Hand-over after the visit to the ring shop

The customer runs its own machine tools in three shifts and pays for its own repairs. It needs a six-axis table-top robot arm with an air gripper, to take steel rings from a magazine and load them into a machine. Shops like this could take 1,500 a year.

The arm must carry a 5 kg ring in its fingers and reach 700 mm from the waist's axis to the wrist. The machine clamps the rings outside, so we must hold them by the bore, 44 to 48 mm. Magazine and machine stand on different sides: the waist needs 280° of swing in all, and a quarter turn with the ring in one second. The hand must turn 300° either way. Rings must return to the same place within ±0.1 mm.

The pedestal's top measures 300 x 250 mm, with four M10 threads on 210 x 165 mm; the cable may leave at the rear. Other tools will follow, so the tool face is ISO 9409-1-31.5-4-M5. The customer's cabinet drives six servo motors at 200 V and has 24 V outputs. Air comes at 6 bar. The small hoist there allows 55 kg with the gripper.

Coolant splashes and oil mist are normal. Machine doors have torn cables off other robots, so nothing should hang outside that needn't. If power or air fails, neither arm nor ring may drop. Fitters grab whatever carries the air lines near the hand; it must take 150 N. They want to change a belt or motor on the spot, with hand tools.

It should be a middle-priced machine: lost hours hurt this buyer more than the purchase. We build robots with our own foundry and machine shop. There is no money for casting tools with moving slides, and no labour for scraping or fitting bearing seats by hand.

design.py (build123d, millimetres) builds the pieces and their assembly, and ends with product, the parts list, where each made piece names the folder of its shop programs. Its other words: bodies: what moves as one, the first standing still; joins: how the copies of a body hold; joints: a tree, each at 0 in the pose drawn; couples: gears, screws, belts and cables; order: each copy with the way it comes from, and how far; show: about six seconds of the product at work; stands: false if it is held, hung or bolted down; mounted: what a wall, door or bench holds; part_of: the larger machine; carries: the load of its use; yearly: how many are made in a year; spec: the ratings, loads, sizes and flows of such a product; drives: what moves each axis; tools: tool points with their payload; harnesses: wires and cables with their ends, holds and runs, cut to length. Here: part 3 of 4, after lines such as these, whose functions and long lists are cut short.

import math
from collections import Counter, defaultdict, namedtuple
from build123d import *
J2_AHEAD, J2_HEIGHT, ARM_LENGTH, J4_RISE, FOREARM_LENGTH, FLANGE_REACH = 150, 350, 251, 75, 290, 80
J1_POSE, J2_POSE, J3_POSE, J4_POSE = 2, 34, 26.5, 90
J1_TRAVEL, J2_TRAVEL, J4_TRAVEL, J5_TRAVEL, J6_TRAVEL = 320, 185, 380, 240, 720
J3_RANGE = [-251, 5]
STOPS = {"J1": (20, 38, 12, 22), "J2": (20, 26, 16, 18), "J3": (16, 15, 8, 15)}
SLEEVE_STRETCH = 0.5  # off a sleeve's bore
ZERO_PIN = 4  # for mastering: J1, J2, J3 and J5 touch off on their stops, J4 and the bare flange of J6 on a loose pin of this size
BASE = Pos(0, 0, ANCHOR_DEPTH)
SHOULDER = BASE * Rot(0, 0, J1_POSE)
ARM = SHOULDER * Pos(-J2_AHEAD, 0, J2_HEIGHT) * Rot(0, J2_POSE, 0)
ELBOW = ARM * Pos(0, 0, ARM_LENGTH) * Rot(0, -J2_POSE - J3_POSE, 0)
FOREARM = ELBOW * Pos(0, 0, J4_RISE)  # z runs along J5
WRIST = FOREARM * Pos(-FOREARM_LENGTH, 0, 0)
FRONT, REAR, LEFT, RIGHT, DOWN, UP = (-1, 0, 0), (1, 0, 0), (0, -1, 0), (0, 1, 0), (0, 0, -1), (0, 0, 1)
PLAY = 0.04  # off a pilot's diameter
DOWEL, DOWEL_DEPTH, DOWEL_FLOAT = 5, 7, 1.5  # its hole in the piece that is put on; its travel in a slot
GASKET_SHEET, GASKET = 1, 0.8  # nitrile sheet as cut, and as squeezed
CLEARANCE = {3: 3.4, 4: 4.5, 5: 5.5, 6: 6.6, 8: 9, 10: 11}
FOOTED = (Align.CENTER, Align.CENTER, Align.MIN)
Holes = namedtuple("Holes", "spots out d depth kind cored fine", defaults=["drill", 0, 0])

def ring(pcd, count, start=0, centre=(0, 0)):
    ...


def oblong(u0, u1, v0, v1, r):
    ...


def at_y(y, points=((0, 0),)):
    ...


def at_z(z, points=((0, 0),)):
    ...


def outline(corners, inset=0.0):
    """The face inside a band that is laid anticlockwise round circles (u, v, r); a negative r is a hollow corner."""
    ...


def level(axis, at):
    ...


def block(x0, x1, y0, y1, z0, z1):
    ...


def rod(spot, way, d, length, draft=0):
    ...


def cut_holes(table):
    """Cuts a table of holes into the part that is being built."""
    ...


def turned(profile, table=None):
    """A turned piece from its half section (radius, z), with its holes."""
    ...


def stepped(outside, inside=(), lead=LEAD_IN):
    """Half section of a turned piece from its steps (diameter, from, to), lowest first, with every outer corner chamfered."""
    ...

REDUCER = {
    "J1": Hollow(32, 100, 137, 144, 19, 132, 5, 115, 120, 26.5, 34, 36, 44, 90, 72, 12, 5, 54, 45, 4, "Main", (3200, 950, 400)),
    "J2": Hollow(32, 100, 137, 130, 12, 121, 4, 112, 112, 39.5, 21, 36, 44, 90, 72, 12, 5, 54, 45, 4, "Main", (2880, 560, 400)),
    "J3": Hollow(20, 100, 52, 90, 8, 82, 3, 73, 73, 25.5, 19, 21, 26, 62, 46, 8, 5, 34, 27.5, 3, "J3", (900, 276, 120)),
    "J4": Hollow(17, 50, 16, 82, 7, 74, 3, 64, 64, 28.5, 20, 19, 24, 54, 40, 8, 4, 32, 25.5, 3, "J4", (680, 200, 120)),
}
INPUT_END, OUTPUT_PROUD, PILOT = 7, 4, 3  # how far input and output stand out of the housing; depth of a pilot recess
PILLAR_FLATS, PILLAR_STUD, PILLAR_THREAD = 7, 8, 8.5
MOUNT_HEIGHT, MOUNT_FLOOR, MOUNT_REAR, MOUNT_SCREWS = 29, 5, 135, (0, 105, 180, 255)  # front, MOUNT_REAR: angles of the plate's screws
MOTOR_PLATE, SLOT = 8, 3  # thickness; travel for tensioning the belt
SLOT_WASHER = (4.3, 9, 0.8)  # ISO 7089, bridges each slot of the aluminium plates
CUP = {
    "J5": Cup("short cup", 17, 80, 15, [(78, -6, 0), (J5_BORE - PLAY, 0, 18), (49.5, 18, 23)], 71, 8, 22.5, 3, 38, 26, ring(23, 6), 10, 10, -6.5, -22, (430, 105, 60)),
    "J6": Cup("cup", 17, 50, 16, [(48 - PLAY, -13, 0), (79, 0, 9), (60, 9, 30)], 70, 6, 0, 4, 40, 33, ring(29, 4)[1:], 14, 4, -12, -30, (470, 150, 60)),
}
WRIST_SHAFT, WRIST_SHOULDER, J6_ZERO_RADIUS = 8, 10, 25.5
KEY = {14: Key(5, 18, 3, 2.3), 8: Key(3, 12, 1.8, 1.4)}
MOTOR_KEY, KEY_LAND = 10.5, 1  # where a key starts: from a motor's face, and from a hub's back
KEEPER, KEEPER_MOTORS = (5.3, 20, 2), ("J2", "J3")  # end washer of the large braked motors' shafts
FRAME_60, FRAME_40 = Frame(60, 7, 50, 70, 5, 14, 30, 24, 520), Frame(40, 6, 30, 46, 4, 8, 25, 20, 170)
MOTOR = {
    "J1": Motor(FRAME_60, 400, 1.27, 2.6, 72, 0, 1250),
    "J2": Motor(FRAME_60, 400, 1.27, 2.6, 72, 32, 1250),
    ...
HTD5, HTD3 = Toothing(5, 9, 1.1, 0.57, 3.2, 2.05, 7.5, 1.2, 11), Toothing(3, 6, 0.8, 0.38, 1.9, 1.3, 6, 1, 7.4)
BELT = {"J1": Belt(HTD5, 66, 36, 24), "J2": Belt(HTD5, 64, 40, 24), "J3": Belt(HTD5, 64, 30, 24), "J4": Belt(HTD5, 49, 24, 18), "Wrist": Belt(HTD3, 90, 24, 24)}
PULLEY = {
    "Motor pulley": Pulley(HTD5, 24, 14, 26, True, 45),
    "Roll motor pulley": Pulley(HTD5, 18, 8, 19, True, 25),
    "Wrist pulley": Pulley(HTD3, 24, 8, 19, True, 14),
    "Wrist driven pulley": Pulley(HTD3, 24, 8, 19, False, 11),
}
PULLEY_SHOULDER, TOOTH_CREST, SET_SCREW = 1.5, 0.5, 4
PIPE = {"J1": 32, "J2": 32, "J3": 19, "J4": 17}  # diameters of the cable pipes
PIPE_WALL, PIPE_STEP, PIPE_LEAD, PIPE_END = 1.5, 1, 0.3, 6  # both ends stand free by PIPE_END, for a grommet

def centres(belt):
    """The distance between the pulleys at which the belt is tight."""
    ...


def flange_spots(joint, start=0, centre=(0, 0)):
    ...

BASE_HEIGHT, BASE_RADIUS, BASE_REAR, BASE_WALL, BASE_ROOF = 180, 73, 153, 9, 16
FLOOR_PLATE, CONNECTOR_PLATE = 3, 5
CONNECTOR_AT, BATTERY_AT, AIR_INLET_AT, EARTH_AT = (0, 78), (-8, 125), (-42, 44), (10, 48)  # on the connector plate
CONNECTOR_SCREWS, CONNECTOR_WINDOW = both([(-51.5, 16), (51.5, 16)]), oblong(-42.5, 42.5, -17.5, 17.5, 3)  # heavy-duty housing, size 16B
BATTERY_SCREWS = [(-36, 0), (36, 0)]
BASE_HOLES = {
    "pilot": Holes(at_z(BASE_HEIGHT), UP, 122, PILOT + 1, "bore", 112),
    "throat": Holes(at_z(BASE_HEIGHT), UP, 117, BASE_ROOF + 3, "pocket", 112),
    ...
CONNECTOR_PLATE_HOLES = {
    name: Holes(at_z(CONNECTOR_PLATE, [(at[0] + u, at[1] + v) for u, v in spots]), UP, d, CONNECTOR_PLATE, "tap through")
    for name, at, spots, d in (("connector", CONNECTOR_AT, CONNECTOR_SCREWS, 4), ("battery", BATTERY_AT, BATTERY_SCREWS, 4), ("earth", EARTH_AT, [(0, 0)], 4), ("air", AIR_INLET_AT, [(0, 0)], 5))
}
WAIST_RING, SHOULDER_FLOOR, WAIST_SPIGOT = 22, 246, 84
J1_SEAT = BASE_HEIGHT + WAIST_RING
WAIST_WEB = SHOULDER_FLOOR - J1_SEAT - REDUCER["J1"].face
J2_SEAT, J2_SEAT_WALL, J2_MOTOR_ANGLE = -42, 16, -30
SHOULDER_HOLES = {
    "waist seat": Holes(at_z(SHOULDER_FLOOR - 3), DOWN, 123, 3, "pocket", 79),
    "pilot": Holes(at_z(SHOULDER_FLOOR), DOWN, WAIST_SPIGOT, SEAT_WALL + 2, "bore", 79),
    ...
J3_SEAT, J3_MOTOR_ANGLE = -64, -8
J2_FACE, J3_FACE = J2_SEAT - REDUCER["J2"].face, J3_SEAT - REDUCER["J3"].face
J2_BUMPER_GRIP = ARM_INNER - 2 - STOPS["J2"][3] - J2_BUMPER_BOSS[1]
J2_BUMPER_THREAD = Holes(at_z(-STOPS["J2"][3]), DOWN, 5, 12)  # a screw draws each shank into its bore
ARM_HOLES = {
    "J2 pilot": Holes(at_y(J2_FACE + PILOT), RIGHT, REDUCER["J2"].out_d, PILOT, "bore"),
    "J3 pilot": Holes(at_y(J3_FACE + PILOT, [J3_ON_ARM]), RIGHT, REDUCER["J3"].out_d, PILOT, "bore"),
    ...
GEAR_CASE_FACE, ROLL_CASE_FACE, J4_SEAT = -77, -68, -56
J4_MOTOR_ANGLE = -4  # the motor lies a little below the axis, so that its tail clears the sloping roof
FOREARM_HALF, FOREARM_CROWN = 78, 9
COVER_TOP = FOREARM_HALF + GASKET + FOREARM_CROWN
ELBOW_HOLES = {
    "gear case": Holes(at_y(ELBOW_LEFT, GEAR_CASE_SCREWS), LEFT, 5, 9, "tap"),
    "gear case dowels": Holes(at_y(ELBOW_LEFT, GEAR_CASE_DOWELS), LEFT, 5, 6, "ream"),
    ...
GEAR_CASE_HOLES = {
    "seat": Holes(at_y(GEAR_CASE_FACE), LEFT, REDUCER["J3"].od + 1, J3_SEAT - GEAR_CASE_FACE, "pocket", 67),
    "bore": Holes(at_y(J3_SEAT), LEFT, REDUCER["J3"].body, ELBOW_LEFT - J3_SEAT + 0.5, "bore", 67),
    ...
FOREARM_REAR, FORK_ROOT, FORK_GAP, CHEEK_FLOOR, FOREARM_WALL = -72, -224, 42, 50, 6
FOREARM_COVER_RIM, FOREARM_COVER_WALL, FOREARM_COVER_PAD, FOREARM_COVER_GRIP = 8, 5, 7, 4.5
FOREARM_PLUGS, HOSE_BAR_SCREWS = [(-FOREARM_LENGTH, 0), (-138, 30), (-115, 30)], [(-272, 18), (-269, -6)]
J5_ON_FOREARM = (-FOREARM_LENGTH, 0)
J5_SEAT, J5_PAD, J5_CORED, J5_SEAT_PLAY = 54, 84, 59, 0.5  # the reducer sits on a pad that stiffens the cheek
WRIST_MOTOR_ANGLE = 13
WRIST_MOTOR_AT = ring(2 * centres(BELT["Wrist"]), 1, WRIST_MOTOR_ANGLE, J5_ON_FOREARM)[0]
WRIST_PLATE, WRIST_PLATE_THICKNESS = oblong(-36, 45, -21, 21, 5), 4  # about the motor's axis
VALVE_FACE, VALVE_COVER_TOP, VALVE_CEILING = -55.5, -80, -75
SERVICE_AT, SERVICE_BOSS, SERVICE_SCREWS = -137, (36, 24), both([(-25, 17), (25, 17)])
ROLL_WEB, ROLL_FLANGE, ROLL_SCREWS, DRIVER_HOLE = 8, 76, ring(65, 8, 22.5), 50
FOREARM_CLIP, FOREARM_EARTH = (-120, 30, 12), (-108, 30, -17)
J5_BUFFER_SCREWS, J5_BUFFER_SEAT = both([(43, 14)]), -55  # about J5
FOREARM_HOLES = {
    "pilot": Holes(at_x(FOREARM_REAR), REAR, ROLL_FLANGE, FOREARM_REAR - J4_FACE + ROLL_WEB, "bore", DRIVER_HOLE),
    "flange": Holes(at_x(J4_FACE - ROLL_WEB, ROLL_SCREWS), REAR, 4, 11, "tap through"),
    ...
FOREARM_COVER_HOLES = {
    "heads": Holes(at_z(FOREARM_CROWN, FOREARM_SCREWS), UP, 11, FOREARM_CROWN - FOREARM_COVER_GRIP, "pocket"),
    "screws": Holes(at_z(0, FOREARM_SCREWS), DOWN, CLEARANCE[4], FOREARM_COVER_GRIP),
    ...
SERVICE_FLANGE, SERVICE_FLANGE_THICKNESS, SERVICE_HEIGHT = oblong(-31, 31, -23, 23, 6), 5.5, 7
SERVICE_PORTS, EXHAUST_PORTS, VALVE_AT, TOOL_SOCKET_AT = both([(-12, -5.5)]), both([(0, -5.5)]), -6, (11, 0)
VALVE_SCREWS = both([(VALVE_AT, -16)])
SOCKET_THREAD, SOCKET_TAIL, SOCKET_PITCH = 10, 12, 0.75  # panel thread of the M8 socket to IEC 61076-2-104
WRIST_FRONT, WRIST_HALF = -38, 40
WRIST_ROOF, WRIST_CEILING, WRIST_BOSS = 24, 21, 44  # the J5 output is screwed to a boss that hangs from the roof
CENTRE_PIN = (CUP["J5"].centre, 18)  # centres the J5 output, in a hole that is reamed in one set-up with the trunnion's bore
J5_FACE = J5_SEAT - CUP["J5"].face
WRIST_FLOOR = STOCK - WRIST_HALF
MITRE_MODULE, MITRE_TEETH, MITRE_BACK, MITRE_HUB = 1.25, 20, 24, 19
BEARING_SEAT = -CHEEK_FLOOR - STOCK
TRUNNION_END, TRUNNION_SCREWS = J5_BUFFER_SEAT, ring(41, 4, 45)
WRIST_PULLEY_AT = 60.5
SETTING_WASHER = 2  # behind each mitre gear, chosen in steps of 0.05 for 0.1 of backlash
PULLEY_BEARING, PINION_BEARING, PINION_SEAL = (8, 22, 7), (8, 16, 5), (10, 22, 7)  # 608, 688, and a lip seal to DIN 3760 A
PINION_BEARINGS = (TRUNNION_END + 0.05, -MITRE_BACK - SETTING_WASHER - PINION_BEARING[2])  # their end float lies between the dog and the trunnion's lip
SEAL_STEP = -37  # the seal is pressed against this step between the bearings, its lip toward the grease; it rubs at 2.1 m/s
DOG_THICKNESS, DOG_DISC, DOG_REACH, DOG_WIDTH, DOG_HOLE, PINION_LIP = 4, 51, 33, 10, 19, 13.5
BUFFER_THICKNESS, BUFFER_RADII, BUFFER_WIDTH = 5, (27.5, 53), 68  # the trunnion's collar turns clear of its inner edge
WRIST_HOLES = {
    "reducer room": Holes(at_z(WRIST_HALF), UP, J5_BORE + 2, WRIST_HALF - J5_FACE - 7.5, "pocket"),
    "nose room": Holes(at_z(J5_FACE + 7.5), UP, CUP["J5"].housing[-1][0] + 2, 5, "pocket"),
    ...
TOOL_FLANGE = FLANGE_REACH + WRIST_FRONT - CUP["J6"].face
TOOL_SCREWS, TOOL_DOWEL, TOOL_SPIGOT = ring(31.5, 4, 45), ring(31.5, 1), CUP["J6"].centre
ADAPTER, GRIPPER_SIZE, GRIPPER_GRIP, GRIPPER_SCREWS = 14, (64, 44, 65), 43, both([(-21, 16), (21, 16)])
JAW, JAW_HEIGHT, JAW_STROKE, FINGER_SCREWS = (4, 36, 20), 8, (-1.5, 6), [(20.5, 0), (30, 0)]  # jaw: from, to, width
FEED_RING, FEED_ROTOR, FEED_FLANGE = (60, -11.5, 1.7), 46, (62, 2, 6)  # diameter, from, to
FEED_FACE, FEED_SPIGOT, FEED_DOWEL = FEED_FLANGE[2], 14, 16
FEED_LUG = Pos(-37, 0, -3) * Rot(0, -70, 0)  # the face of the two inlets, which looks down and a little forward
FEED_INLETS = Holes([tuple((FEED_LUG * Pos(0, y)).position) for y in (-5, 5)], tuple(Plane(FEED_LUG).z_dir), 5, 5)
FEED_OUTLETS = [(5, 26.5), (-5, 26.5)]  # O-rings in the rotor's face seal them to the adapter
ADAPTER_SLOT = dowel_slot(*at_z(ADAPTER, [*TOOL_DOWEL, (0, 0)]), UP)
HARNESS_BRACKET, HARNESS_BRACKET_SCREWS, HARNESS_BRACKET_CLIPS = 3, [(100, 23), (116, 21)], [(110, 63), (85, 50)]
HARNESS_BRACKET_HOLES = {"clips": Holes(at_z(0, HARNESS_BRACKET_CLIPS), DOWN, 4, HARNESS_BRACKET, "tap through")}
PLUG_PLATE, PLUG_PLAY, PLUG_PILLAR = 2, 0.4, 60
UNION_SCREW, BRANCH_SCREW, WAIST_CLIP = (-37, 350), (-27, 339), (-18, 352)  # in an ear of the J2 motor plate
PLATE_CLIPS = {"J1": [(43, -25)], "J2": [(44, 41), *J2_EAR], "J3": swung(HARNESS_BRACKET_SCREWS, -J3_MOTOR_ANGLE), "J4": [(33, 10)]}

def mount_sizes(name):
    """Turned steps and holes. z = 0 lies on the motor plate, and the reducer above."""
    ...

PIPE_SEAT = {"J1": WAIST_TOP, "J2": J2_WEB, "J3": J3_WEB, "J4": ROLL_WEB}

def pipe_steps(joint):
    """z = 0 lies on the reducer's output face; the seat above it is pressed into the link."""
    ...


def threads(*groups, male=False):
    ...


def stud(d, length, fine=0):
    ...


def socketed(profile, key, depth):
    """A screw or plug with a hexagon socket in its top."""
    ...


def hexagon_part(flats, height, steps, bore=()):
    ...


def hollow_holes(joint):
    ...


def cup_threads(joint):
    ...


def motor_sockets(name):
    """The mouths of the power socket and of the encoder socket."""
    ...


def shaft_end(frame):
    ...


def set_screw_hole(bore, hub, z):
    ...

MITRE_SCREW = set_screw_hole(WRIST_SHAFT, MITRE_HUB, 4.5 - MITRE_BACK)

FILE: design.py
SOCKET_DEPTH, HOOD_DEPTH, GLAND_LENGTH, GLAND_AT = 29, 72, 26, (-24, 0)
CONNECTOR_SHELL = oblong(-46.5, 46.5, -21.5, 21.5, 4)


def make_connector_socket():
    with BuildPart() as socket:
        extrude(outline(oblong(-56.5, 56.5, -21.5, 21.5, 4)), 4)
        extrude(outline(CONNECTOR_SHELL), SOCKET_DEPTH)
        extrude(outline(CONNECTOR_WINDOW), SOCKET_DEPTH, mode=Mode.SUBTRACT)
        with Locations(*CONNECTOR_SCREWS):
            Hole(CLEARANCE[4] / 2)
    return socket.part


def make_connector_insert():
    with BuildPart() as insert:
        extrude(Pos(0, 0, SOCKET_DEPTH) * outline(CONNECTOR_WINDOW), -14)
    return insert.part


def make_connector_hood():
    with BuildPart() as hood:
        extrude(outline(CONNECTOR_SHELL), HOOD_DEPTH)
        fillet(hood.faces().sort_by(Axis.Z)[-1].edges(), 2.5)
    return hood.part


def make_connector_lever():
    """A stirrup round one end of the housing."""
    with BuildPart() as lever:
        extrude(Pos(0, 0, -4) * outline(oblong(20, 50, -23, 23, 4)), 18)
        add([block(0, 48.5, -21.5, 21.5, -4, 14), block(0, 28, -30, 30, -4, 14)], mode=Mode.SUBTRACT)
    return lever.part


def make_gland():
    return hexagon_part(26, 6, [(22, 6, 12), (25, 12, GLAND_LENGTH)], [(16, GLAND_LENGTH - 1, GLAND_LENGTH)])


def make_battery_case():
    with BuildPart() as case:
        extrude(outline(oblong(-42, 42, -17, 17, 4)), 3)
        extrude(outline(oblong(-31, 31, -17, 17, 5)), 38)  # two by two cells, 14.5 x 50.5
        fillet(case.faces().sort_by(Axis.Z)[-1].edges(), 4)
        Box(7.8, 6.2, 5.2, align=FOOTED, mode=Mode.SUBTRACT)
        with Locations(*BATTERY_SCREWS):
            Hole(CLEARANCE[4] / 2)
    return case.part


FITTING_HEIGHT, VALVE_SIZE, VALVE_SOCKET = 15, (22, 42, 16), (0, 9)
VALVE_BRANCHES, VALVE_MOUTH, COUPLER_TAIL = [(-6.5, -8.5), (6.5, -8.5)], 4, 10  # two more ports on the valve's supply gallery
ELBOW_MOUTH = (16, 0, 9)
UNION, UNION_MOUTH, ROTARY_MOUTHS = 10, 14, [(-15, 0, 0), (10, 0, 15)]  # diameter; mouths from the middle


def make_air_fitting():
    return turned(stepped([(5, -4, 0), (8, 0, FITTING_HEIGHT)], [(2.5, -4, FITTING_HEIGHT)]))


def make_air_inlet():
    return hexagon_part(12, 5, [(2.6, -12, -5), (5, -5, 0), (10, 5, 16)], [(1.7, -12, 16)])


def make_air_union():
    return Rot(0, 90, 0) * turned(stepped([(UNION, -UNION_MOUTH, UNION_MOUTH)], [(2, -UNION_MOUTH, UNION_MOUTH)], 0.3))


def make_rotary_union():
    """Its outlet turns in a ball bearing, and is drawn as one with the body"""
    outlet, inlet = ROTARY_MOUTHS
    with BuildPart() as union:
        add([rod(outlet, REAR, UNION, -2 * outlet[0]), rod(inlet, DOWN, 8, inlet[2])])
        add([rod(outlet, REAR, 2, inlet[0] - outlet[0] + 2), rod(inlet, DOWN, 1.8, inlet[2])], mode=Mode.SUBTRACT)
    return union.part


def make_air_coupler():
    """Its poppet, which a plug pushes open, is left out"""
    return hexagon_part(12, 7, [(2.6, -COUPLER_TAIL, -4), (8, -4, 0), (15, 7, 15), (19, 15, 31), (14, 31, 36)], [(1.7, -COUPLER_TAIL, 20), (7, 20, 36)])


def make_tool_socket():
    return turned(stepped([(SOCKET_THREAD, -SOCKET_TAIL, 0), (13, 0, 3)]), {"mouth": Holes(at_z(3), UP, 7, 6)})


def make_exhaust_vent():
    """The pores of the sintered bronze are one bore"""
    return socketed(stepped([(5, -5, 0)], [(2.2, -5, 0)], 0.3), 2.5, 2)


def make_valve():
    with BuildPart() as valve:
        Box(*VALVE_SIZE, align=FOOTED)
        supply = [(0, 0), *VALVE_BRANCHES]
        with Locations(*at_z(VALVE_SIZE[2], supply)):
            Cylinder(4, VALVE_MOUTH, align=FOOTED)
        with Locations((*VALVE_SOCKET, VALVE_SIZE[2] - 5)):
            Box(8.4, 5, 5, align=FOOTED, mode=Mode.SUBTRACT)
        with Locations(*[(0, y) for _, y in VALVE_SCREWS]):
            Hole(CLEARANCE[3] / 2)
        ports = [(x - VALVE_AT, y, 0) for x, y in SERVICE_PORTS + EXHAUST_PORTS]
        cut_holes({"outlets and exhausts": Holes(ports, DOWN, 2.5, 6), "supply": Holes(at_z(VALVE_SIZE[2] + VALVE_MOUTH, supply), UP, 2, 8)})
    return valve.part


GRIPPER_PORT_HOLES = Holes(at_y(-GRIPPER_SIZE[1] / 2, [(-12, 30), (-12, 7)]), LEFT, 5, 6)
JAW_HOLES = Holes(at_z(JAW_HEIGHT, FINGER_SCREWS), UP, 4, 9)


def make_feed_ring():
    d, low, high = FEED_RING
    with BuildPart() as ring:
        add(turned(stepped([FEED_RING])))
        with Locations(FEED_LUG):
            Box(9, 20, 9, align=(Align.CENTER, Align.CENTER, Align.MAX))
        add(rod((0, 0, low), UP, FEED_ROTOR + 0.1, high - low), mode=Mode.SUBTRACT)
        add(Pos(0, J6_ZERO_RADIUS) * turned(stepped([(ZERO_PIN - 0.2, low - 4, low + 1)])))
        cut_holes({"inlets": FEED_INLETS})
    return ring.part


def make_feed_rotor():
    """Its two ring grooves, their seals and the drilled ways to the outlets are left out"""
    low = FEED_RING[1]
    outside = [(FEED_ROTOR, low, FEED_FLANGE[1]), FEED_FLANGE, (FEED_SPIGOT - PLAY, FEED_FACE, FEED_FACE + PILOT)]
    inside = [(41.5, low, -TOOL_FLANGE), (40, -TOOL_FLANGE, 0), (9, 0, FEED_FACE + PILOT)]
    table = {"screws": Holes(at_z(FEED_FACE, TOOL_SCREWS), UP, CLEARANCE[5], FEED_FACE), "outlets": Holes(at_z(FEED_FACE, FEED_OUTLETS), UP, 2, 2.5)}
    with BuildPart() as rotor:
        add(turned(stepped(outside, inside), table))
        extrude(ADAPTER_SLOT, ADAPTER, DOWN, mode=Mode.SUBTRACT)
    return rotor.part


def make_gripper_body():
    length, width, height = GRIPPER_SIZE
    with BuildPart() as body:
        extrude(outline(oblong(-length / 2, length / 2, -width / 2, width / 2, 5)), height)
        with BuildSketch():  # the cylinder's end is bevelled
            for side in (1, -1):
                add(Face(Wire.make_polygon([(8, side * width / 2), (length / 2, side * (width / 2 - 2.5)), (length / 2, side * width / 2)])))
        extrude(amount=36, dir=UP, mode=Mode.SUBTRACT)
        add([block(-40, 40, -8.03, 8.03, height - 12.03, height - 5.97), block(-40, 40, -5.2, 5.2, height - 6, height)], mode=Mode.SUBTRACT)
        cut_holes({"screws": Holes(at_z(height, GRIPPER_SCREWS), UP, CLEARANCE[4], height), "heads": Holes(at_z(height, GRIPPER_SCREWS), UP, 7.5, height - GRIPPER_GRIP)})
        cut_holes({"side ports": GRIPPER_PORT_HOLES})
    return body.part


def make_gripper_jaw():
    inner, outer, width = JAW
    with BuildPart() as jaw:
        add([block(inner, outer, -width / 2, width / 2, 0.2, JAW_HEIGHT), block(inner, outer, -5, 5, -6, 0.2), block(inner, outer, -8, 8, -12, -6)])
        add(block(outer - 2, outer, -8, 8, -24, 0.2))  # dust cover of the guide
        cut_holes({"finger": JAW_HOLES})
    return jaw.part


def make_elbow_fitting():
    reach, _, height = ELBOW_MOUTH
    with BuildPart() as fitting:
        add(hexagon_part(8, 3.5, [(5, -4, 0), (7, 3.5, height)]))
        body = rod(ELBOW_MOUTH, FRONT, 9.5, reach + 5)
        add(body.fillet(1, body.edges().filter_by(GeomType.CIRCLE)))
        add([rod((0, 0, -4), UP, 2, height + 4), rod(ELBOW_MOUTH, FRONT, 2.5, reach + 2)], mode=Mode.SUBTRACT)
    return fitting.part


# ---------------------------------------------------------------- where each copy stands, and the order of assembly
CLIP_BAND, CLIP_REACH, RING_LUG = 1.2, 8, 0.8
TRUNK = 11  # across the harness between base and elbow
YELLOW = "#e2c51c paint"
BLACK_SCREWS = [(5, 50), (4, 16)]  # the sizes in the black flanges of J1 and J6
pieces, places, bodies = {}, defaultdict(list), defaultdict(list, base=[])
joins, joints, couples, drives, holds, hose_holds, motor_ends, earth_ends, wired_early = [], [], [], [], {}, {}, {}, {}, {}


def made(name, material, finish):
    pieces[name] = {"folder": name.lower().replace(" ", "_"), "material": material, "finish": finish}
    return name


def casting(name):
    return made(name, "aluminium A356", YELLOW)


def gasket(name):
    return made(name, "rubber NBR", "black rubber")


def bought(name, sold_as, material=None, finish=None, grams=None, **more):
    pieces[name] = {key: value for key, value in dict(bought=sold_as, material=material, finish=finish, grams=grams, **more).items() if value}
    return name


def put(name, body, place):
    places[name].append(place)
    bodies[body].append(f"{name}-{len(places[name])}")
    return bodies[body][-1]


def spot(frame, *point):
    return [round(v, 3) for v in (frame * Pos(*point or (0, 0, 0))).position]


def way(frame, direction):
    return [round(v, 6) for v in (frame * Pos(*direction)).position - frame.position]


def facing(frame, point, out, across=None):
    return frame * Plane(origin=point, x_dir=across, z_dir=out).location


def step(names, frame=BASE, direction=UP, travel=60):
    return {"put": [names] if isinstance(names, str) else names, "from": way(frame, direction), "travel": travel}


def group(name, steps, frame, direction, travel):
    return [{"group": name, "steps": steps}, step("@" + name, frame, direction, travel)]


def fit(name, body, frame, holes, lift=0.0, travel=15):
    """One copy on each of a group of holes, as a step of the order."""
    return step([put(name, body, facing(frame, point, holes.out) * Pos(0, 0, lift)) for point in holes.spots], frame, holes.out, travel)


def screws(body, frame, holes, grip, length, travel=0):
    name = bought(f"Cap screw M{holes.d}x{length}", f"ISO4762 M{holes.d}x{length}", finish="blackened steel" if (holes.d, length) in BLACK_SCREWS else "zinc steel")
    return fit(name, body, frame, holes, grip, travel or length + 1)


def button_screws(body, frame, holes, grip, length):
    return fit(bought(f"Button screw M4x{length}", f"ISO7380 M4x{length}", finish="zinc steel"), body, frame, holes, grip, length + 1)


def dowels(body, frame, holes, owner, name="Dowel", length=10):
    fitted = fit(bought(name, f"ISO2338 {DOWEL}x{length}"), body, frame, holes, -5)
    joins.extend([pin, owner, "press"] for pin in fitted["put"])  # m6 in H7, drawn at the nominal size
    return fitted


def pillar(length):
    ends = stud(4, PILLAR_STUD) + threads(Holes(at_z(length), UP, 4, PILLAR_THREAD))
    return bought(f"Pillar {length}", f"male-female hexagon standoff M4 x {length} + 8, 7 across flats, steel", "steel", "zinc steel", round(length / 3), threads=ends)


def hinge(name, on, moves, frame, direction=UP, travel=None):
    joints.append({"name": name, "type": "hinge", "on": on, "moves": moves, "at": spot(frame), "axis": way(frame, direction), **({"range": travel} if travel else {})})


def clip(hold, body, frame, point, out, toward, d, post=0, among=holds, under_pillar=False):
    """A P-clip for the harness, on a pillar if need be; toward: from its screw to the cable."""
    seat = Holes([point], out, 4, 0)
    steps = [fit(pillar(post), body, frame, seat, 0, 10)] if post else []
    place = facing(frame, point, out, toward) * Pos(0, 0, post)
    band = put(bought(f"Harness clip {d}", f"nylon loop clamp for a {d} mm cable bundle, one M4 screw", "PA6", "black plastic", 1), body, place)
    among[hold] = {"by": band, "at": spot(place, d / 2 + CLIP_REACH, 0, d / 2 + CLIP_BAND), "along": way(place, RIGHT)}
    steps.append(step(band, frame, out, 10))
    return steps if under_pillar else [*steps, screws(body, frame, seat, post + 2 * CLIP_BAND, 10)]


def clipped_union(name, sold_as, body, frame, point, out, toward, travel=10):
    """An air union in a P-clip."""
    band, screw = clip(name, body, frame, point, out, toward, UNION, among={})
    place = facing(frame, point, out, toward) * Pos(UNION / 2 + CLIP_REACH, 0, UNION / 2 + CLIP_BAND) * Rot(0, 0, 90)
    union = put(bought(name, sold_as, "brass", "nickel", 8), body, place)
    joins.append([*band["put"], union, "clamp"])
    return [*group(f"{name} set", [{"put": [union]}, step(band["put"], place, FRONT, 25)], frame, out, travel), screw]


def cover(name, material, seal, body, frame, holes, thickness, length=10, finish=YELLOW):
    """A cover on its gasket, on the face that has these holes."""
    axis = "xyz"[[abs(v) for v in holes.out].index(1)]
    plane = level(axis, holes.spots[0]["xyz".index(axis)])
    lifts = (0, GASKET) if plane.z_dir.dot(Vector(holes.out)) > 0 else (-GASKET_SHEET, -GASKET - thickness)
    names = gasket(seal), made(name, material, finish)
    steps = [step(put(piece, body, frame * plane.location * Pos(0, 0, lift)), frame, holes.out, 12) for piece, lift in zip(names, lifts)]
    return [*steps, button_screws(body, frame, holes, GASKET + thickness, length)]


def earth(end, body, frame, holes, wire, travel=9):
    """A screw that draws a ring lug onto bare metal; wire: the way the lead leaves it."""
    screw = bought("Earth screw", "hexagon socket earthing screw M4 x 8 with captive toothed washer", "steel", "zinc steel", 2, threads=stud(4, 8))
    fitted = fit(screw, body, frame, holes, RING_LUG, travel)
    earth_ends[end] = {"on": fitted["put"][0], "by": "ring M4", "at": spot(frame, *holes.spots[0]), "out": way(frame, wire), "row": way(frame, holes.out)}
    return fitted


def hub_on_shaft(name, hole, bore, body, frame, key_start):
    """A pulley or gear, its key, and the set screw that bears on the key."""
    key, copy = KEY[bore], put(name, body, frame)
    floor = bore / 2 - key.seat
    sold_as = f"parallel key DIN 6885 A {key.width} x {key.width} x {key.length}"
    feather = put(bought(f"Key {key.width}", sold_as, "steel C45", "bright steel"), body, facing(frame, (floor, 0, key_start + key.length / 2), REAR, UP))
    lift = floor + key.width + SET_SCREW - hole.spots[0][0]
    return copy, [step(feather, frame, REAR, 6), step(copy, frame, UP, 30), fit(bought("Set screw", "ISO4026 M4x4"), body, frame, hole, lift)]


def pulley_on_shaft(name, body, frame, key_start=KEY_LAND):
    toothing, teeth, bore, hub, flanged, grams = PULLEY[name]
    hole = set_screw_hole(bore, hub, toothing.hub / 2)
    sold_as = f"timing pulley HTD {toothing.pitch}M, {teeth} teeth, {toothing.width} mm belt, {'two' if flanged else 'no'} flanges, bore {bore} with keyway"
    bought(name, sold_as, "aluminium 6061", "aluminium", grams, threads=threads(hole))
    return hub_on_shaft(name, hole, bore, body, frame, key_start)


def motor_on_plate(joint, kind, body, frame, rotor_turn, plate, pulley, pulley_at):
    """A servo motor with its plate and pulley: the copies of its drive, its pulley, and the steps on the bench."""
    motor, size = MOTOR[kind], MOTOR[kind].frame
    sold_as = f"AC servo motor {motor.watts} W 200 V, {motor.torque} N m, 5000 rpm, {size.side} square, body at most {motor.stator + motor.brake + size.encoder} long, keyed shaft, absolute encoder" + f", 24 V spring brake {motor.torque} N m" * bool(motor.brake)
    stator = put(bought(f"{kind} motor stator", sold_as, "steel", "black paint", round(0.72 * motor.grams)), body, frame)
    tapped = threads(shaft_end(size)) if kind in KEEPER_MOTORS else None
    rotor = put(bought(f"{kind} motor rotor", sold_as, "steel", "bright steel", round(0.2 * motor.grams), threads=tapped), f"{joint} rotor", frame * Rot(0, 0, rotor_turn))
    unit = [stator, rotor, put(bought(f"{kind} motor encoder", sold_as, "PBT-GF30", "#c0281e plastic", round(0.08 * motor.grams)), body, frame)]
    if motor.brake:
        unit.append(put(bought(f"{kind} motor brake", sold_as, "steel", "grey steel", size.brake_grams), body, frame))
    hinge(f"{joint} motor", body, f"{joint} rotor", frame)
    for end, on, plug, mouth in zip(("power", "encoder"), (stator, unit[2]), ("Micro-Fit 2x3" if motor.brake else "Micro-Fit 2x2", "JST GH 6"), motor_sockets(kind)):
        motor_ends[f"{joint} {end}"] = {"on": on, "by": plug, "at": spot(frame, *mouth), "out": way(frame, REAR), "row": way(frame, RIGHT), "keyed": "by its label"}
    wheel, steps = pulley_on_shaft(pulley, f"{joint} rotor", frame * Pos(0, 0, pulley_at) * Rot(0, 0, rotor_turn), MOTOR_KEY - pulley_at)
    if kind in KEEPER_MOTORS:
        keeper = bought("Keeper washer", "shaft end washer {} x {} x {}".format(*KEEPER), "steel", "zinc steel", 5)
        steps += [fit(keeper, f"{joint} rotor", frame, shaft_end(size)), screws(f"{joint} rotor", frame, shaft_end(size), KEEPER[2], 12)]
    flange = screws(body, frame, Holes(at_z(0, ring(size.pcd, 4, 45)), DOWN, size.screw, 0), size.flange, 10 if kind == "Wrist" else 2 * size.screw + 6)
    return [stator, rotor], wheel, [{"put": unit}, step(plate, frame, UP, 40), flange, *steps]


def belt_on_pulleys(joint, kind, body, frame, driven_joint, wheels):
    belt, toothing = BELT[kind], BELT[kind].toothing
    length = belt.teeth * toothing.pitch
    sold_as = f"timing belt round-tooth {toothing.pitch} mm, {toothing.width} wide, endless, {length} long, {belt.teeth} teeth"
    copy = put(bought(f"{kind} belt", sold_as, "rubber", "black rubber", round(length * toothing.width * toothing.pitch / 1300), flexible=True), body, frame)
    couples.append({"follows": f"{joint} motor", "drive": driven_joint, "between": wheels, "belt": copy})
    return {"put": [copy], "in_place": "wound"}  # hung on the motor's pulley; it slides endwise onto the driven one, which has no flange there


# Rated, peak, degrees a second. Rated, J1 to J4: (motor x belt - idle drag of 0.72, 0.72, 0.32, 0.27) x reducer x 0.9; J5, J6: motor x reducer x 0.65;
# none above its reducer's rating. The amplifier keeps each peak within the reducer's repeated peak.
# 5 kg in the fingers at full reach ask 107 N m of J2, 47 of J3 and 12 of J4 and J5.
RATING = {"J1": (105, 300, 180), "J2": (125, 300, 180), "J3": (52, 107, 225), "J4": (16, 34, 400), "J5": (15, 29, 330), "J6": (10, 20, 480)}


def drive(joint, by, **more):
    drives.append({"joint": joint, "by": by, **dict(zip(("rated", "peak", "speed"), RATING[joint])), "brake": bool(MOTOR.get(joint, MOTOR["Wrist"]).brake), **more})


Drive = namedtuple("Drive", "reducer motor pipe output grommets")


def hollow_drive(joint, frame, fixed, moving, link, travel, sockets, lengths, clips=()):
    """One of J1 to J4: the steps that fit its reducer, its motor and its cable pipe, and that bolt the next link on."""
    unit, holes, spinning = REDUCER[joint], hollow_holes(joint), f"{joint} input shaft"
    sold_as = f"strain wave reducer, sealed hollow unit {unit.size} with crossed roller bearing, {unit.ratio} to 1, {unit.torque} N m, bore {unit.bore}"
    finish = "blackened steel" if joint == "J1" else "bright steel"
    housing = put(bought(f"{joint} reducer housing", sold_as, "alloy steel", finish, unit.grams[0], threads=threads(holes["mount"])), fixed, frame)
    output = put(bought(f"{joint} reducer output", sold_as, "bearing steel", "bright steel", unit.grams[1], threads=threads(holes["output"])), moving, link[1])
    shaft = put(bought(f"{joint} wave generator", sold_as, "alloy steel", "bright steel", unit.grams[2], threads=threads(holes["input"])), spinning, frame)
    hinge(joint, fixed, moving, frame * Pos(0, 0, unit.face), UP, travel)
    hinge(f"{joint} input", fixed, spinning, frame)
    couples.append({"follows": f"{joint} input", "drive": joint, "ratio": -unit.ratio, "between": [shaft, output], "unit": True})

    end, back = -unit.depth - INPUT_END, -unit.depth - MOUNT_HEIGHT - MOTOR_PLATE
    pulley = put(made(f"{joint} reducer pulley", "aluminium 6061-T6", "aluminium"), spinning, frame * Pos(0, 0, end))
    bench = [{"put": [housing, output, shaft]}, step(pulley, frame, DOWN, 20), screws(spinning, frame, holes["input"], PULLEY_SHOULDER + HTD5.face, 18)]
    on_mount = frame * Pos(0, 0, back + MOTOR_PLATE)
    mount = put(made(f"{unit.mount} motor mount", "aluminium 6061-T6", "aluminium"), fixed, on_mount)
    bench += [step(mount, frame, DOWN, 30), screws(fixed, frame, holes["mount"], MOUNT_FLOOR, 14)]
    seat = Holes(at_z(0, flange_spots(joint)), UP, unit.screw, 0)
    reducer = [*group(f"{joint} reducer", bench, frame, UP, 90), screws(fixed, frame, seat, unit.flange, lengths[0])]

    plate = put(made(f"{joint} motor plate", "aluminium 6061-T6", "aluminium"), fixed, frame * Pos(0, 0, back))
    hub_at = end - PULLEY_SHOULDER - HTD5.face - HTD5.flange - HTD5.hub - back
    small = "Motor pulley" if MOTOR[joint].frame is FRAME_60 else "Roll motor pulley"
    in_mesh = 180 / BELT[joint].driver * (BELT[joint].teeth % 2) - sockets
    by, wheel, bench = motor_on_plate(joint, joint, fixed, frame * Pos(centres(BELT[joint]), 0, back) * Rot(0, 0, sockets), in_mesh, plate, small, hub_at)
    drive(joint, by)
    bench.append(belt_on_pulleys(joint, joint, fixed, frame * Pos(0, 0, end - PULLEY_SHOULDER - HTD5.face / 2), f"{joint} input", [wheel, pulley]))
    tapped, washer = mount_sizes(unit.mount)[1]["plate"], bought("Slot washer", "ISO7089 M4", finish="zinc steel")
    motor = [*group(f"{joint} motor set", bench, frame, DOWN, 190), fit(washer, fixed, on_mount, tapped, MOTOR_PLATE), screws(fixed, on_mount, tapped, MOTOR_PLATE + SLOT_WASHER[2], 18)]
    for point, (hold, toward, post) in zip(at_z(back, PLATE_CLIPS[joint]), clips):
        motor += clip(hold, fixed, frame, point, DOWN, (*toward, 0), TRUNK, post)

    pipe = put(made(f"{joint} cable pipe", "aluminium 6061-T6", "aluminium"), moving, frame * Pos(0, 0, unit.face))
    grommet = bought(f"{joint} pipe grommet", f"rubber end grommet for a {PIPE[joint] - PIPE_STEP} mm tube", "rubber", "black rubber")
    ((_, low, high),) = pipe_steps(joint)[1]
    grommets = [step(put(grommet, moving, facing(frame, (0, 0, unit.face + z), -Vector(out))), frame, out, 8) for z, out in ((low, DOWN), (high, UP))]
    joins.extend([[pipe, link[0], "press"], *([fitted["put"][0], pipe, "press"] for fitted in grommets)])
    return Drive(reducer, motor, step(pipe, frame, DOWN, 25), screws(moving, link[1], holes["output"], PIPE_SEAT[joint], lengths[1]), grommets)


def cup_reducer(joint, frame, fixed, moving, travel, output_turn, input_turn):
    unit = CUP[joint]
    sold_as = f"strain wave reducer, sealed {unit.kind} unit {unit.size} with input shaft and crossed roller bearing, {unit.ratio} to 1, {unit.torque} N m"
    housing = put(bought(f"{joint} reducer housing", sold_as, "alloy steel", "blackened steel", unit.grams[0]), fixed, frame)
    output = put(bought(f"{joint} reducer output", sold_as, "bearing steel", "blackened steel", unit.grams[1], threads=threads(cup_threads(joint))), moving, frame * Rot(0, 0, output_turn))
    shaft = put(bought(f"{joint} wave generator", sold_as, "alloy steel", "bright steel", unit.grams[2]), f"{joint} input shaft", frame * Rot(0, 0, input_turn))
    hinge(joint, fixed, moving, frame * Pos(0, 0, unit.face), UP, [-travel / 2, travel / 2])
    hinge(f"{joint} input", fixed, f"{joint} input shaft", frame)
    couples.append({"follows": f"{joint} input", "drive": joint, "ratio": -unit.ratio, "between": [shaft, output], "unit": True})
    return [housing, output, shaft]


def bearing(name, sold_as, grams, frame, owners, shaft):
    """Outer and inner ring, each on its body. Only the inner ring is pressed."""
    rings = [put(bought(f"{name} {part} ring", sold_as, "bearing steel", "ground steel", mass), body, frame) for part, mass, body in zip(("outer", "inner"), grams, owners)]
    joins.append([rings[1], shaft, "press"])
    return rings


def bumper():
    sold_as = "stop pin {} x {}, steel 10.9 in a 2 mm rubber sleeve, ground shank {} f6 x {}, tapped M5".format(*STOPS["J2"])
    return bought("J2 stop", sold_as, "steel and rubber", "black rubber", 74, threads=threads(J2_BUMPER_THREAD))


def stop_pin(joint, body, frame, holes, owner):
    """A soft steel pin, driven into its casting, and the sleeve that is stretched over it."""
    d, height, shank, length = STOPS[joint]
    pin = fit(bought(f"{joint} stop", f"ISO2338 {shank}x{length + height}", finish="blackened steel"), body, frame, holes, -length, length + 2)
    sold_as = f"rubber tube {shank - SLEEVE_STRETCH} x {d}, NBR 90 Shore A, {height} long"
    sleeve = fit(bought(f"{joint} stop sleeve", sold_as, "rubber NBR", "black rubber"), body, frame, holes, 0, height + 2)
    joins.extend([[*pin["put"], owner, "press"], [*sleeve["put"], *pin["put"], "press"]])
    return [pin, sleeve]


def screw_plug():
    return bought("Screw plug", "screw plug M8, collar 12, hexagon socket 5", "steel", "zinc steel", 3, threads=stud(8, 4))


J1_UNIT = BASE * Pos(0, 0, J1_SEAT)
J2_UNIT = facing(SHOULDER, (-J2_AHEAD, J2_SEAT, J2_HEIGHT), LEFT, REAR) * Rot(0, 0, J2_MOTOR_ANGLE)
J3_UNIT = facing(ELBOW, (0, J3_SEAT, 0), LEFT, REAR) * Rot(0, 0, J3_MOTOR_ANGLE)
J4_OUTPUT = facing(FOREARM, (J4_SEAT, 0, 0), FRONT, RIGHT)
J4_UNIT = J4_OUTPUT * Rot(0, 0, -J4_MOTOR_ANGLE)
J5_UNIT = facing(WRIST, (0, 0, J5_SEAT), DOWN, REAR)
J6_UNIT = facing(WRIST, (WRIST_FRONT, 0, 0), FRONT, RIGHT)
WELLS = {"J5": FOREARM, "J6": FOREARM * Rot(180, 0, 0)}  # z looks out of each belt's well
J2_PLATE_BACK = SHOULDER * level("y", J2_SEAT + REDUCER["J2"].depth + MOUNT_HEIGHT + MOTOR_PLATE).location  # z looks into the plate
J3_PLATE_BACK = ELBOW * level("y", J3_SEAT + REDUCER["J3"].depth + MOUNT_HEIGHT + MOTOR_PLATE).location
TOOL = facing(WRIST, (-FLANGE_REACH, 0, 0), FRONT, UP)
GRIPPER = TOOL * Pos(0, 0, ADAPTER)
PANEL = BASE * level("x", BASE_REAR + GASKET + CONNECTOR_PLATE).location
HOOD = PANEL * Pos(*CONNECTOR_AT, SOCKET_DEPTH)
SERVICE = facing(FOREARM, (SERVICE_AT, VALVE_CEILING, 0), LEFT, REAR)
VALVE = facing(SERVICE, (VALVE_AT, 0, -SERVICE_FLANGE_THICKNESS), DOWN, REAR)
BAR = facing(FOREARM, (*HOSE_BAR_SCREWS[0], COVER_TOP), UP, Vector(HOSE_BAR_SCREWS[1]) - Vector(HOSE_BAR_SCREWS[0]))

put(casting("Base"), "base", BASE)

waist = hollow_drive("J1", J1_UNIT, "base", "shoulder", ("Waist flange-1", SHOULDER * Pos(0, 0, J1_SEAT)), [-J1_TRAVEL / 2 - J1_POSE, J1_TRAVEL / 2 - J1_POSE], 180, (50, 25), [("base", (-0.5, -0.87), 80)])
lift = hollow_drive("J2", J2_UNIT, "shoulder", "upper arm", ("Upper arm-1", facing(ARM, (0, J2_SEAT, 0), LEFT, REAR)), [0, J2_TRAVEL], 0, (22, 20), [("barrel", (-0.5, 0.87), 30)])
bend = hollow_drive("J3", J3_UNIT, "elbow", "upper arm", ("Upper arm-1", facing(ARM, (0, J3_SEAT, ARM_LENGTH), LEFT, REAR)), J3_RANGE, 180, (14, 22))
next(j for j in joints if j["name"] == "J3").update(on="upper arm", moves="elbow", after={"J2": 2 * J2_POSE})
next(c for c in couples if c["drive"] == "J3").update(ratio=REDUCER["J3"].ratio)  # here the housing moves, and the output stands
roll = hollow_drive("J4", J4_UNIT, "elbow", "forearm", ("Roll flange-1", J4_OUTPUT), [J4_POSE - J4_TRAVEL / 2, J4_POSE + J4_TRAVEL / 2], 0, (14, 16), [("elbow", (-0.34, 0.94), 35)])
next(j for j in joints if j["name"] == "J4").update(after={"J3": -2 * J3_POSE})


def base_steps():
    waist_ring = put(made("Waist ring", "steel C45", "bright steel"), "base", BASE * Pos(0, 0, BASE_HEIGHT))
    return [{"put": ["Base-1"]}, step(waist_ring), *waist.reducer, *waist.motor, *stop_pin("J1", "base", BASE, BASE_HOLES["post"], "Base-1")]


def shoulder_steps():
    shoulder = put(casting("Shoulder"), "shoulder", SHOULDER)
    flange = put(made("Waist flange", "steel C45", "bright steel"), "shoulder", SHOULDER * Pos(0, 0, SHOULDER_FLOOR - WAIST_WEB))
    bench = [{"put": [shoulder]}, step(flange, SHOULDER, DOWN), screws("shoulder", SHOULDER, SHOULDER_HOLES["waist"], WAIST_WEB + PILOT - 6, 20), waist.pipe]
    eyes = fit(screw_plug(), "shoulder", SHOULDER, SHOULDER_HOLES["eyes"])
    panel = J2_PLATE_BACK * Pos(0, 0, -PLUG_PLATE)
    clips = [
        *clip("shoulder", "shoulder", J2_PLATE_BACK, (*WAIST_CLIP, MOTOR_PLATE), UP, REAR, TRUNK, 20),
        step(put(made("Shoulder plug plate", "mild steel S235", "zinc steel"), "shoulder", panel), SHOULDER, UP, 80),
        *clipped_union("Air union", "push-in pneumatic straight union, 3 mm tube, 10 bar", "shoulder", panel, (*UNION_SCREW, 0), DOWN, RIGHT),
        *clip("J2 branch", "shoulder", panel, (*BRANCH_SCREW, 0), DOWN, REAR, 5, 30),
    ]
    return [*group("shoulder set", bench, SHOULDER, UP, 120), waist.output, *waist.grommets, *lift.reducer, *lift.motor, *clips, eyes]


def arm_steps():
    arm, stops = put(casting("Upper arm"), "upper arm", ARM), fit(bumper(), "upper arm", ARM, ARM_HOLES["bumper seats"], -1, 25)
    skirt = put(made("Hub skirt", "aluminium 6061-T6", YELLOW), "upper arm", facing(ARM, (0, J2_FACE + PILOT, 0), RIGHT))
    joins.append([skirt, arm, "glue"])
    bench = [{"put": [arm]}, lift.pipe, bend.pipe, step(skirt, ARM, RIGHT, 120), stops]
    bench += [screws("upper arm", place, J2_BUMPER_THREAD, J2_BUMPER_GRIP, 16) for place in places["J2 stop"]]
    for hold, point in zip(("arm low", "arm high"), ARM_HOLES["clips"].spots):
        bench += clip(hold, "upper arm", ARM, point, LEFT, FRONT, TRUNK)
    return [*group("upper arm set", bench, ARM, LEFT, 130), lift.output, *lift.grommets]


def elbow_steps():
    housing = put(casting("Elbow housing"), "elbow", ELBOW)
    gear_case = [{"put": [put(casting("Gear case"), "elbow", ELBOW)]}, *bend.reducer, *bend.motor]
    gear_case += [fit(screw_plug(), "elbow", ELBOW, GEAR_CASE_HOLES["plugs"]), *stop_pin("J3", "elbow", ELBOW, GEAR_CASE_HOLES["bumper"], "Gear case-1")]
    roll_case = [{"put": [put(casting("Roll case"), "elbow", ELBOW)]}, *roll.reducer, *roll.motor]
    bracket, posts = J3_PLATE_BACK * Pos(0, 0, -HARNESS_BRACKET), Holes(at_z(0, HARNESS_BRACKET_SCREWS), DOWN, 4, 0)
    panel = bracket * Pos(0, 0, -PLUG_PILLAR - PLUG_PLATE)
    on_axis, beside = HARNESS_BRACKET_HOLES["clips"].spots
    band, band_screw = clip("roll", "elbow", bracket, on_axis, DOWN, RIGHT, 8)
    rotary = "push-in pneumatic rotary elbow union with ball bearing, 3 mm tube, 500 rpm, 10 bar"
    bench = [
        {"put": [housing]},
        dowels("elbow", ELBOW, ELBOW_HOLES["gear case dowels"], housing),
        dowels("elbow", ELBOW, ELBOW_HOLES["roll case dowels"], housing),
        *group("J3 drive", gear_case, ELBOW, LEFT, 180),
        screws("elbow", ELBOW, ELBOW_HOLES["gear case"], 12.5, 20),
        step(put(made("Harness bracket", "mild steel S235", "zinc steel"), "elbow", bracket), bracket, DOWN, 100),
        fit(pillar(PLUG_PILLAR), "elbow", bracket, posts),
        step(band["put"], ELBOW, (-0.1, 1, 0), 120),  # aslant, past the window's rim
        band_screw,
        *clipped_union("Rotary union", rotary, "elbow", bracket, beside, DOWN, RIGHT, 100),
        step(put(made("Elbow plug plate", "mild steel S235", "zinc steel"), "elbow", panel), panel, DOWN),
        screws("elbow", panel, posts, 0, 8),
        *group("J4 drive", roll_case, ELBOW, FRONT, 160),
        screws("elbow", ELBOW, ELBOW_HOLES["roll case"], 12.5, 20),
        *forearm_steps(),
        *wrist_steps(),
    ]
    return [*group("elbow set", bench, ELBOW, RIGHT, 110), bend.output, *bend.grommets]


def forearm_steps():
    forearm = put(casting("Forearm"), "forearm", FOREARM)
    flange = put(made("Roll flange", "steel C45", "blackened steel"), "forearm", J4_OUTPUT * Pos(0, 0, REDUCER["J4"].face))
    bench = [{"put": [forearm]}, step(flange, FOREARM, REAR), screws("forearm", FOREARM, FOREARM_HOLES["flange"], ROLL_WEB + PILOT - 5.5, 14), roll.pipe]
    plug = put(bought("Blanking plug", "rubber blanking plug with a retaining bead, for a 50 mm hole", "rubber", "black rubber", 14), "forearm", facing(FOREARM, (FORK_ROOT - 0.9, 0, 0), FRONT))
    joins.append([plug, forearm, "press"])
    return [*group("forearm set", bench, FOREARM, FRONT, 115), roll.output, *roll.grommets, step(plug, FOREARM, FRONT, 120), *clip("forearm", "forearm", FOREARM, FOREARM_CLIP, LEFT, DOWN, 8, 25)]


def mitre_on_shaft(body, frame):
    sold_as = f"mitre bevel gear, module {MITRE_MODULE}, {MITRE_TEETH} teeth, bore 8 with keyway, case-hardened"
    mitre = bought("Mitre gear", sold_as, "steel", "blackened steel", 28, threads=threads(MITRE_SCREW))
    washer = put(bought("Setting washer", "ground steel spacer ring 8.1 x 10 x 2, graded", "steel", "ground steel", 0.5), body, frame * Pos(0, 0, -MITRE_BACK - SETTING_WASHER))
    gear, steps = hub_on_shaft(mitre, MITRE_SCREW, WRIST_SHAFT, body, frame, KEY_LAND - MITRE_BACK)
    return gear, [step(washer, frame, UP, 25), *steps]


def wrist_steps():
    wrist = put(casting("Wrist housing"), "wrist", WRIST)
    j5 = cup_reducer("J5", J5_UNIT, "forearm", "wrist", J5_TRAVEL, 0, -WRIST_MOTOR_ANGLE)
    in_mesh = 180 / MITRE_TEETH - WRIST_MOTOR_ANGLE
    j6 = cup_reducer("J6", J6_UNIT, "wrist", "hand", J6_TRAVEL, -90, in_mesh)
    trunnion = put(made("Trunnion", "steel C45", "blackened steel"), "wrist", WRIST)
    belt_line = WRIST * Rot(0, 0, -WRIST_MOTOR_ANGLE)
    shaft = put(made("Pinion shaft", "steel C45", "blackened steel"), "J6 pinion shaft", belt_line)
    hinge("J6 pinion", "wrist", "J6 pinion shaft", WRIST * Pos(0, 0, WRIST_FLOOR))
    support = bearing("Trunnion bearing", "thin section bearing 50 x 65 x 7, radial, sealed, clearance C3, 6.1 kN", (27, 24), WRIST * Pos(0, 0, BEARING_SEAT), ("forearm", "wrist"), trunnion)
    kinds = (("Pulley bearing", "BEARING 608-2RS C3"), ("Pinion bearing", "BEARING 688-2RS C3"))
    lower, upper = [bearing(*kind, (None, None), WRIST * Pos(0, 0, z), ("wrist", "J6 pinion shaft"), shaft) for kind, z in zip(kinds, PINION_BEARINGS)]
    sold_as = "rotary shaft lip seal DIN 3760 A {} x {} x {}, NBR, with garter spring".format(*PINION_SEAL)
    seal = put(bought("Pinion seal", sold_as, "rubber NBR", "black rubber", 4.6), "wrist", WRIST * Pos(0, 0, SEAL_STEP - PINION_SEAL[2]))
    pin = put(bought("Centre pin", "ISO2338 {}x{}".format(*CENTRE_PIN)), "wrist", WRIST * Pos(0, 0, J5_FACE - CENTRE_PIN[1] / 2))
    joins.extend([[seal, trunnion, "press"], [pin, wrist, "press"]])
    relief = bought("Relief valve", "gear case pressure relief plug M8, opens at 0.1 bar", "brass", "nickel", 5, threads=stud(8, 5))
    pinion, pinion_steps = mitre_on_shaft("J6 pinion shaft", belt_line)
    wheel, wheel_steps = mitre_on_shaft("J6 input shaft", J6_UNIT * Rot(0, 0, in_mesh) * Pos(0, 0, WRIST_FRONT) * Rot(180, 0, 0))
    couples.append({"follows": "J6 pinion", "drive": "J6 input", "ratio": 1, "between": [pinion, wheel]})
    spindle = [{"put": [shaft]}, step(upper, WRIST, UP)]
    cartridge = [{"put": [trunnion]}, step(support, WRIST, UP, 40), *group("pinion set", spindle, WRIST, DOWN, 60)]
    cartridge += [step(seal, WRIST, DOWN), step(lower, WRIST, DOWN), *pinion_steps]  # a fitting sleeve leads the lip over keyseat and shoulder
    spacer = bought("Spacer", "steel spacer sleeve 8.1 x 10 x 5.5", "steel", "zinc steel", 1.4)
    steps = [
        *group("wrist set", [{"put": [wrist]}, step(pin, WRIST, UP, 25)], WRIST, FRONT, 110),
        step(j5, WRIST, UP, 70),
        screws("forearm", FOREARM, FOREARM_HOLES["J5 screws"], 6, 12),
        screws("wrist", J5_UNIT, cup_threads("J5"), J5_FACE - WRIST_CEILING, 14, 130),
        *group("trunnion set", cartridge, WRIST, DOWN, 75),
        step(put(made("Wrist dog", "mild steel S235", "zinc steel"), "wrist", WRIST * Pos(0, 0, TRUNNION_END - DOG_THICKNESS)), WRIST, DOWN, 30),
        screws("wrist", WRIST, WRIST_HOLES["trunnion screws"], WRIST_FLOOR - TRUNNION_END + DOG_THICKNESS, 30),
        step(put(made("Wrist buffer", "acetal (POM)", "black plastic"), "forearm", WRIST * Pos(0, 0, J5_BUFFER_SEAT - BUFFER_THICKNESS)), WRIST, DOWN, 30),
        screws("forearm", FOREARM, FOREARM_HOLES["buffer"], BUFFER_THICKNESS, 12),
        step(put(spacer, "J6 pinion shaft", WRIST * Pos(0, 0, -WRIST_PULLEY_AT)), WRIST, DOWN, 30),
        *group("J6 reducer", [{"put": j6}, *wheel_steps], WRIST, FRONT, 45),
        screws("wrist", WRIST, WRIST_HOLES["J6 screws"], 9, 16),
        fit(screw_plug(), "wrist", WRIST, WRIST_HOLES["grease"]),
        fit(relief, "wrist", WRIST, WRIST_HOLES["relief"]),
    ]
    for (joint, side), driven in zip(WELLS.items(), ("J5 input", "J6 pinion")):
        frame, line = side * Pos(*WRIST_MOTOR_AT, CHEEK_FLOOR), side * Pos(*J5_ON_FOREARM, WRIST_PULLEY_AT) * Rot(0, 0, WRIST_MOTOR_ANGLE)
        plate = put(made("Wrist motor plate", "mild steel S235", "zinc steel"), "forearm", frame)
        by, driver, bench = motor_on_plate(joint, "Wrist", "forearm", frame, WRIST_MOTOR_ANGLE, plate, "Wrist pulley", WRIST_PULLEY_AT - CHEEK_FLOOR)
        pulley, pulley_steps = pulley_on_shaft("Wrist driven pulley", f"{driven} shaft", line)
        drive(joint, by, **({"with": "J5"} if joint == "J6" else {}))
        bench.append(belt_on_pulleys(joint, "Wrist", "forearm", line * Pos(0, 0, HTD3.hub + HTD3.flange + HTD3.face / 2), driven, [driver, pulley]))
        steps += [*pulley_steps, *group(f"{joint} motor set", bench, side, UP, 110)]
        steps.append(screws("forearm", side, FOREARM_HOLES["J5 plate"], WRIST_PLATE_THICKNESS, 10))
    wired_early["Forearm"] = steps[-1]["put"][0]  # the encoders are plugged in from the belt wells, before these are shut
    for joint, side in WELLS.items():
        steps += cover("Forearm cover", "aluminium A356", "Forearm gasket", "forearm", side, FOREARM_HOLES["J5 cover"], FOREARM_COVER_GRIP, 12)
        plugs = FOREARM_COVER_HOLES["plugs"]
        steps.append(fit(screw_plug(), "forearm", side, plugs._replace(spots=plugs.spots[:1]) if joint == "J5" else plugs, FOREARM_HALF + GASKET))
    steps.append(fit("Set screw", "forearm", side, FOREARM_COVER_HOLES["equipment"], FOREARM_HALF + GASKET))  # shuts the lower cover's spare holes
    output = TOOL * Pos(0, 0, -TOOL_FLANGE)
    flange = put(made("Tool flange", "steel C45", "blackened steel"), "hand", output)
    return [*steps, step(flange, TOOL), screws("hand", output * Pos(0, 0, -CUP["J6"].face), cup_threads("J6"), TOOL_FLANGE - 4.5, 12)]


def panel_steps():
    """Once the harness is in: its earth lugs, and the connector plate, which is wired before it goes on."""
    steps = [
        earth("base earth", "base", BASE, BASE_HOLES["earth"], LEFT),
        earth("shoulder earth", "shoulder", SHOULDER, SHOULDER_HOLES["earth"], FRONT, 50),
        earth("arm earth", "upper arm", ARM, ARM_HOLES["earth"], DOWN),
        earth("elbow earth", "elbow", ELBOW, ELBOW_HOLES["earth"], REAR),
        earth("forearm earth", "forearm", FOREARM, FOREARM_HOLES["earth"], FRONT),
    ]
    panel = {name: holes._replace(spots=at_z(0, [p[:2] for p in holes.spots])) for name, holes in CONNECTOR_PLATE_HOLES.items()}
    connector = "heavy-duty connector size 16B, 72 crimp contacts 10 A 250 V, bulkhead housing and hood with levers and gland"
    socket = put(bought("Connector socket", connector, "aluminium", "grey paint", 150), "base", PANEL * Pos(*CONNECTOR_AT))
    insert = put(bought("Connector insert", connector, "PC", "light grey plastic", 100), "base", PANEL * Pos(*CONNECTOR_AT))
    hood = put(bought("Connector hood", connector, "aluminium", "grey paint", 280), "base", HOOD)
    gland = put(bought("Connector gland", connector, "brass", "nickel", 50), "base", HOOD * Pos(*GLAND_AT, HOOD_DEPTH))
    levers = [put(bought("Connector lever", connector, "steel", "zinc steel", 18), "base", HOOD * Rot(0, 0, turn)) for turn in (0, 180)]
    battery = put(bought("Battery case", "panel battery case with lid and 4 AA cells, 6 V", "ABS", "light grey plastic", 125), "base", PANEL * Pos(*BATTERY_AT))
    inlet = bought("Air inlet", "bulkhead air fitting M5 with check valve, push-in outside and barb inside, 10 bar", "brass", "nickel", 11, threads=stud(5, 5))
    seal, plate, rim = cover("Connector plate", "mild steel S235", "Connector gasket", "base", BASE, BASE_HOLES["rear"], CONNECTOR_PLATE, 12, finish="zinc steel")
    bench = [
        {"put": plate["put"]},
        step([socket, insert], PANEL),
        screws("base", PANEL, panel["connector"], 4, 8),
        step(battery, PANEL),
        screws("base", PANEL, panel["battery"], 3, 8),
        fit(inlet, "base", PANEL, panel["air"]),
        earth("plate earth", "base", PANEL, Holes(at_z(-CONNECTOR_PLATE, [EARTH_AT]), DOWN, 4, 0), FRONT),
    ]
    return [*steps, seal, *group("connector set", bench, PANEL, UP, 20), rim, step([hood, gland, *levers], PANEL)]
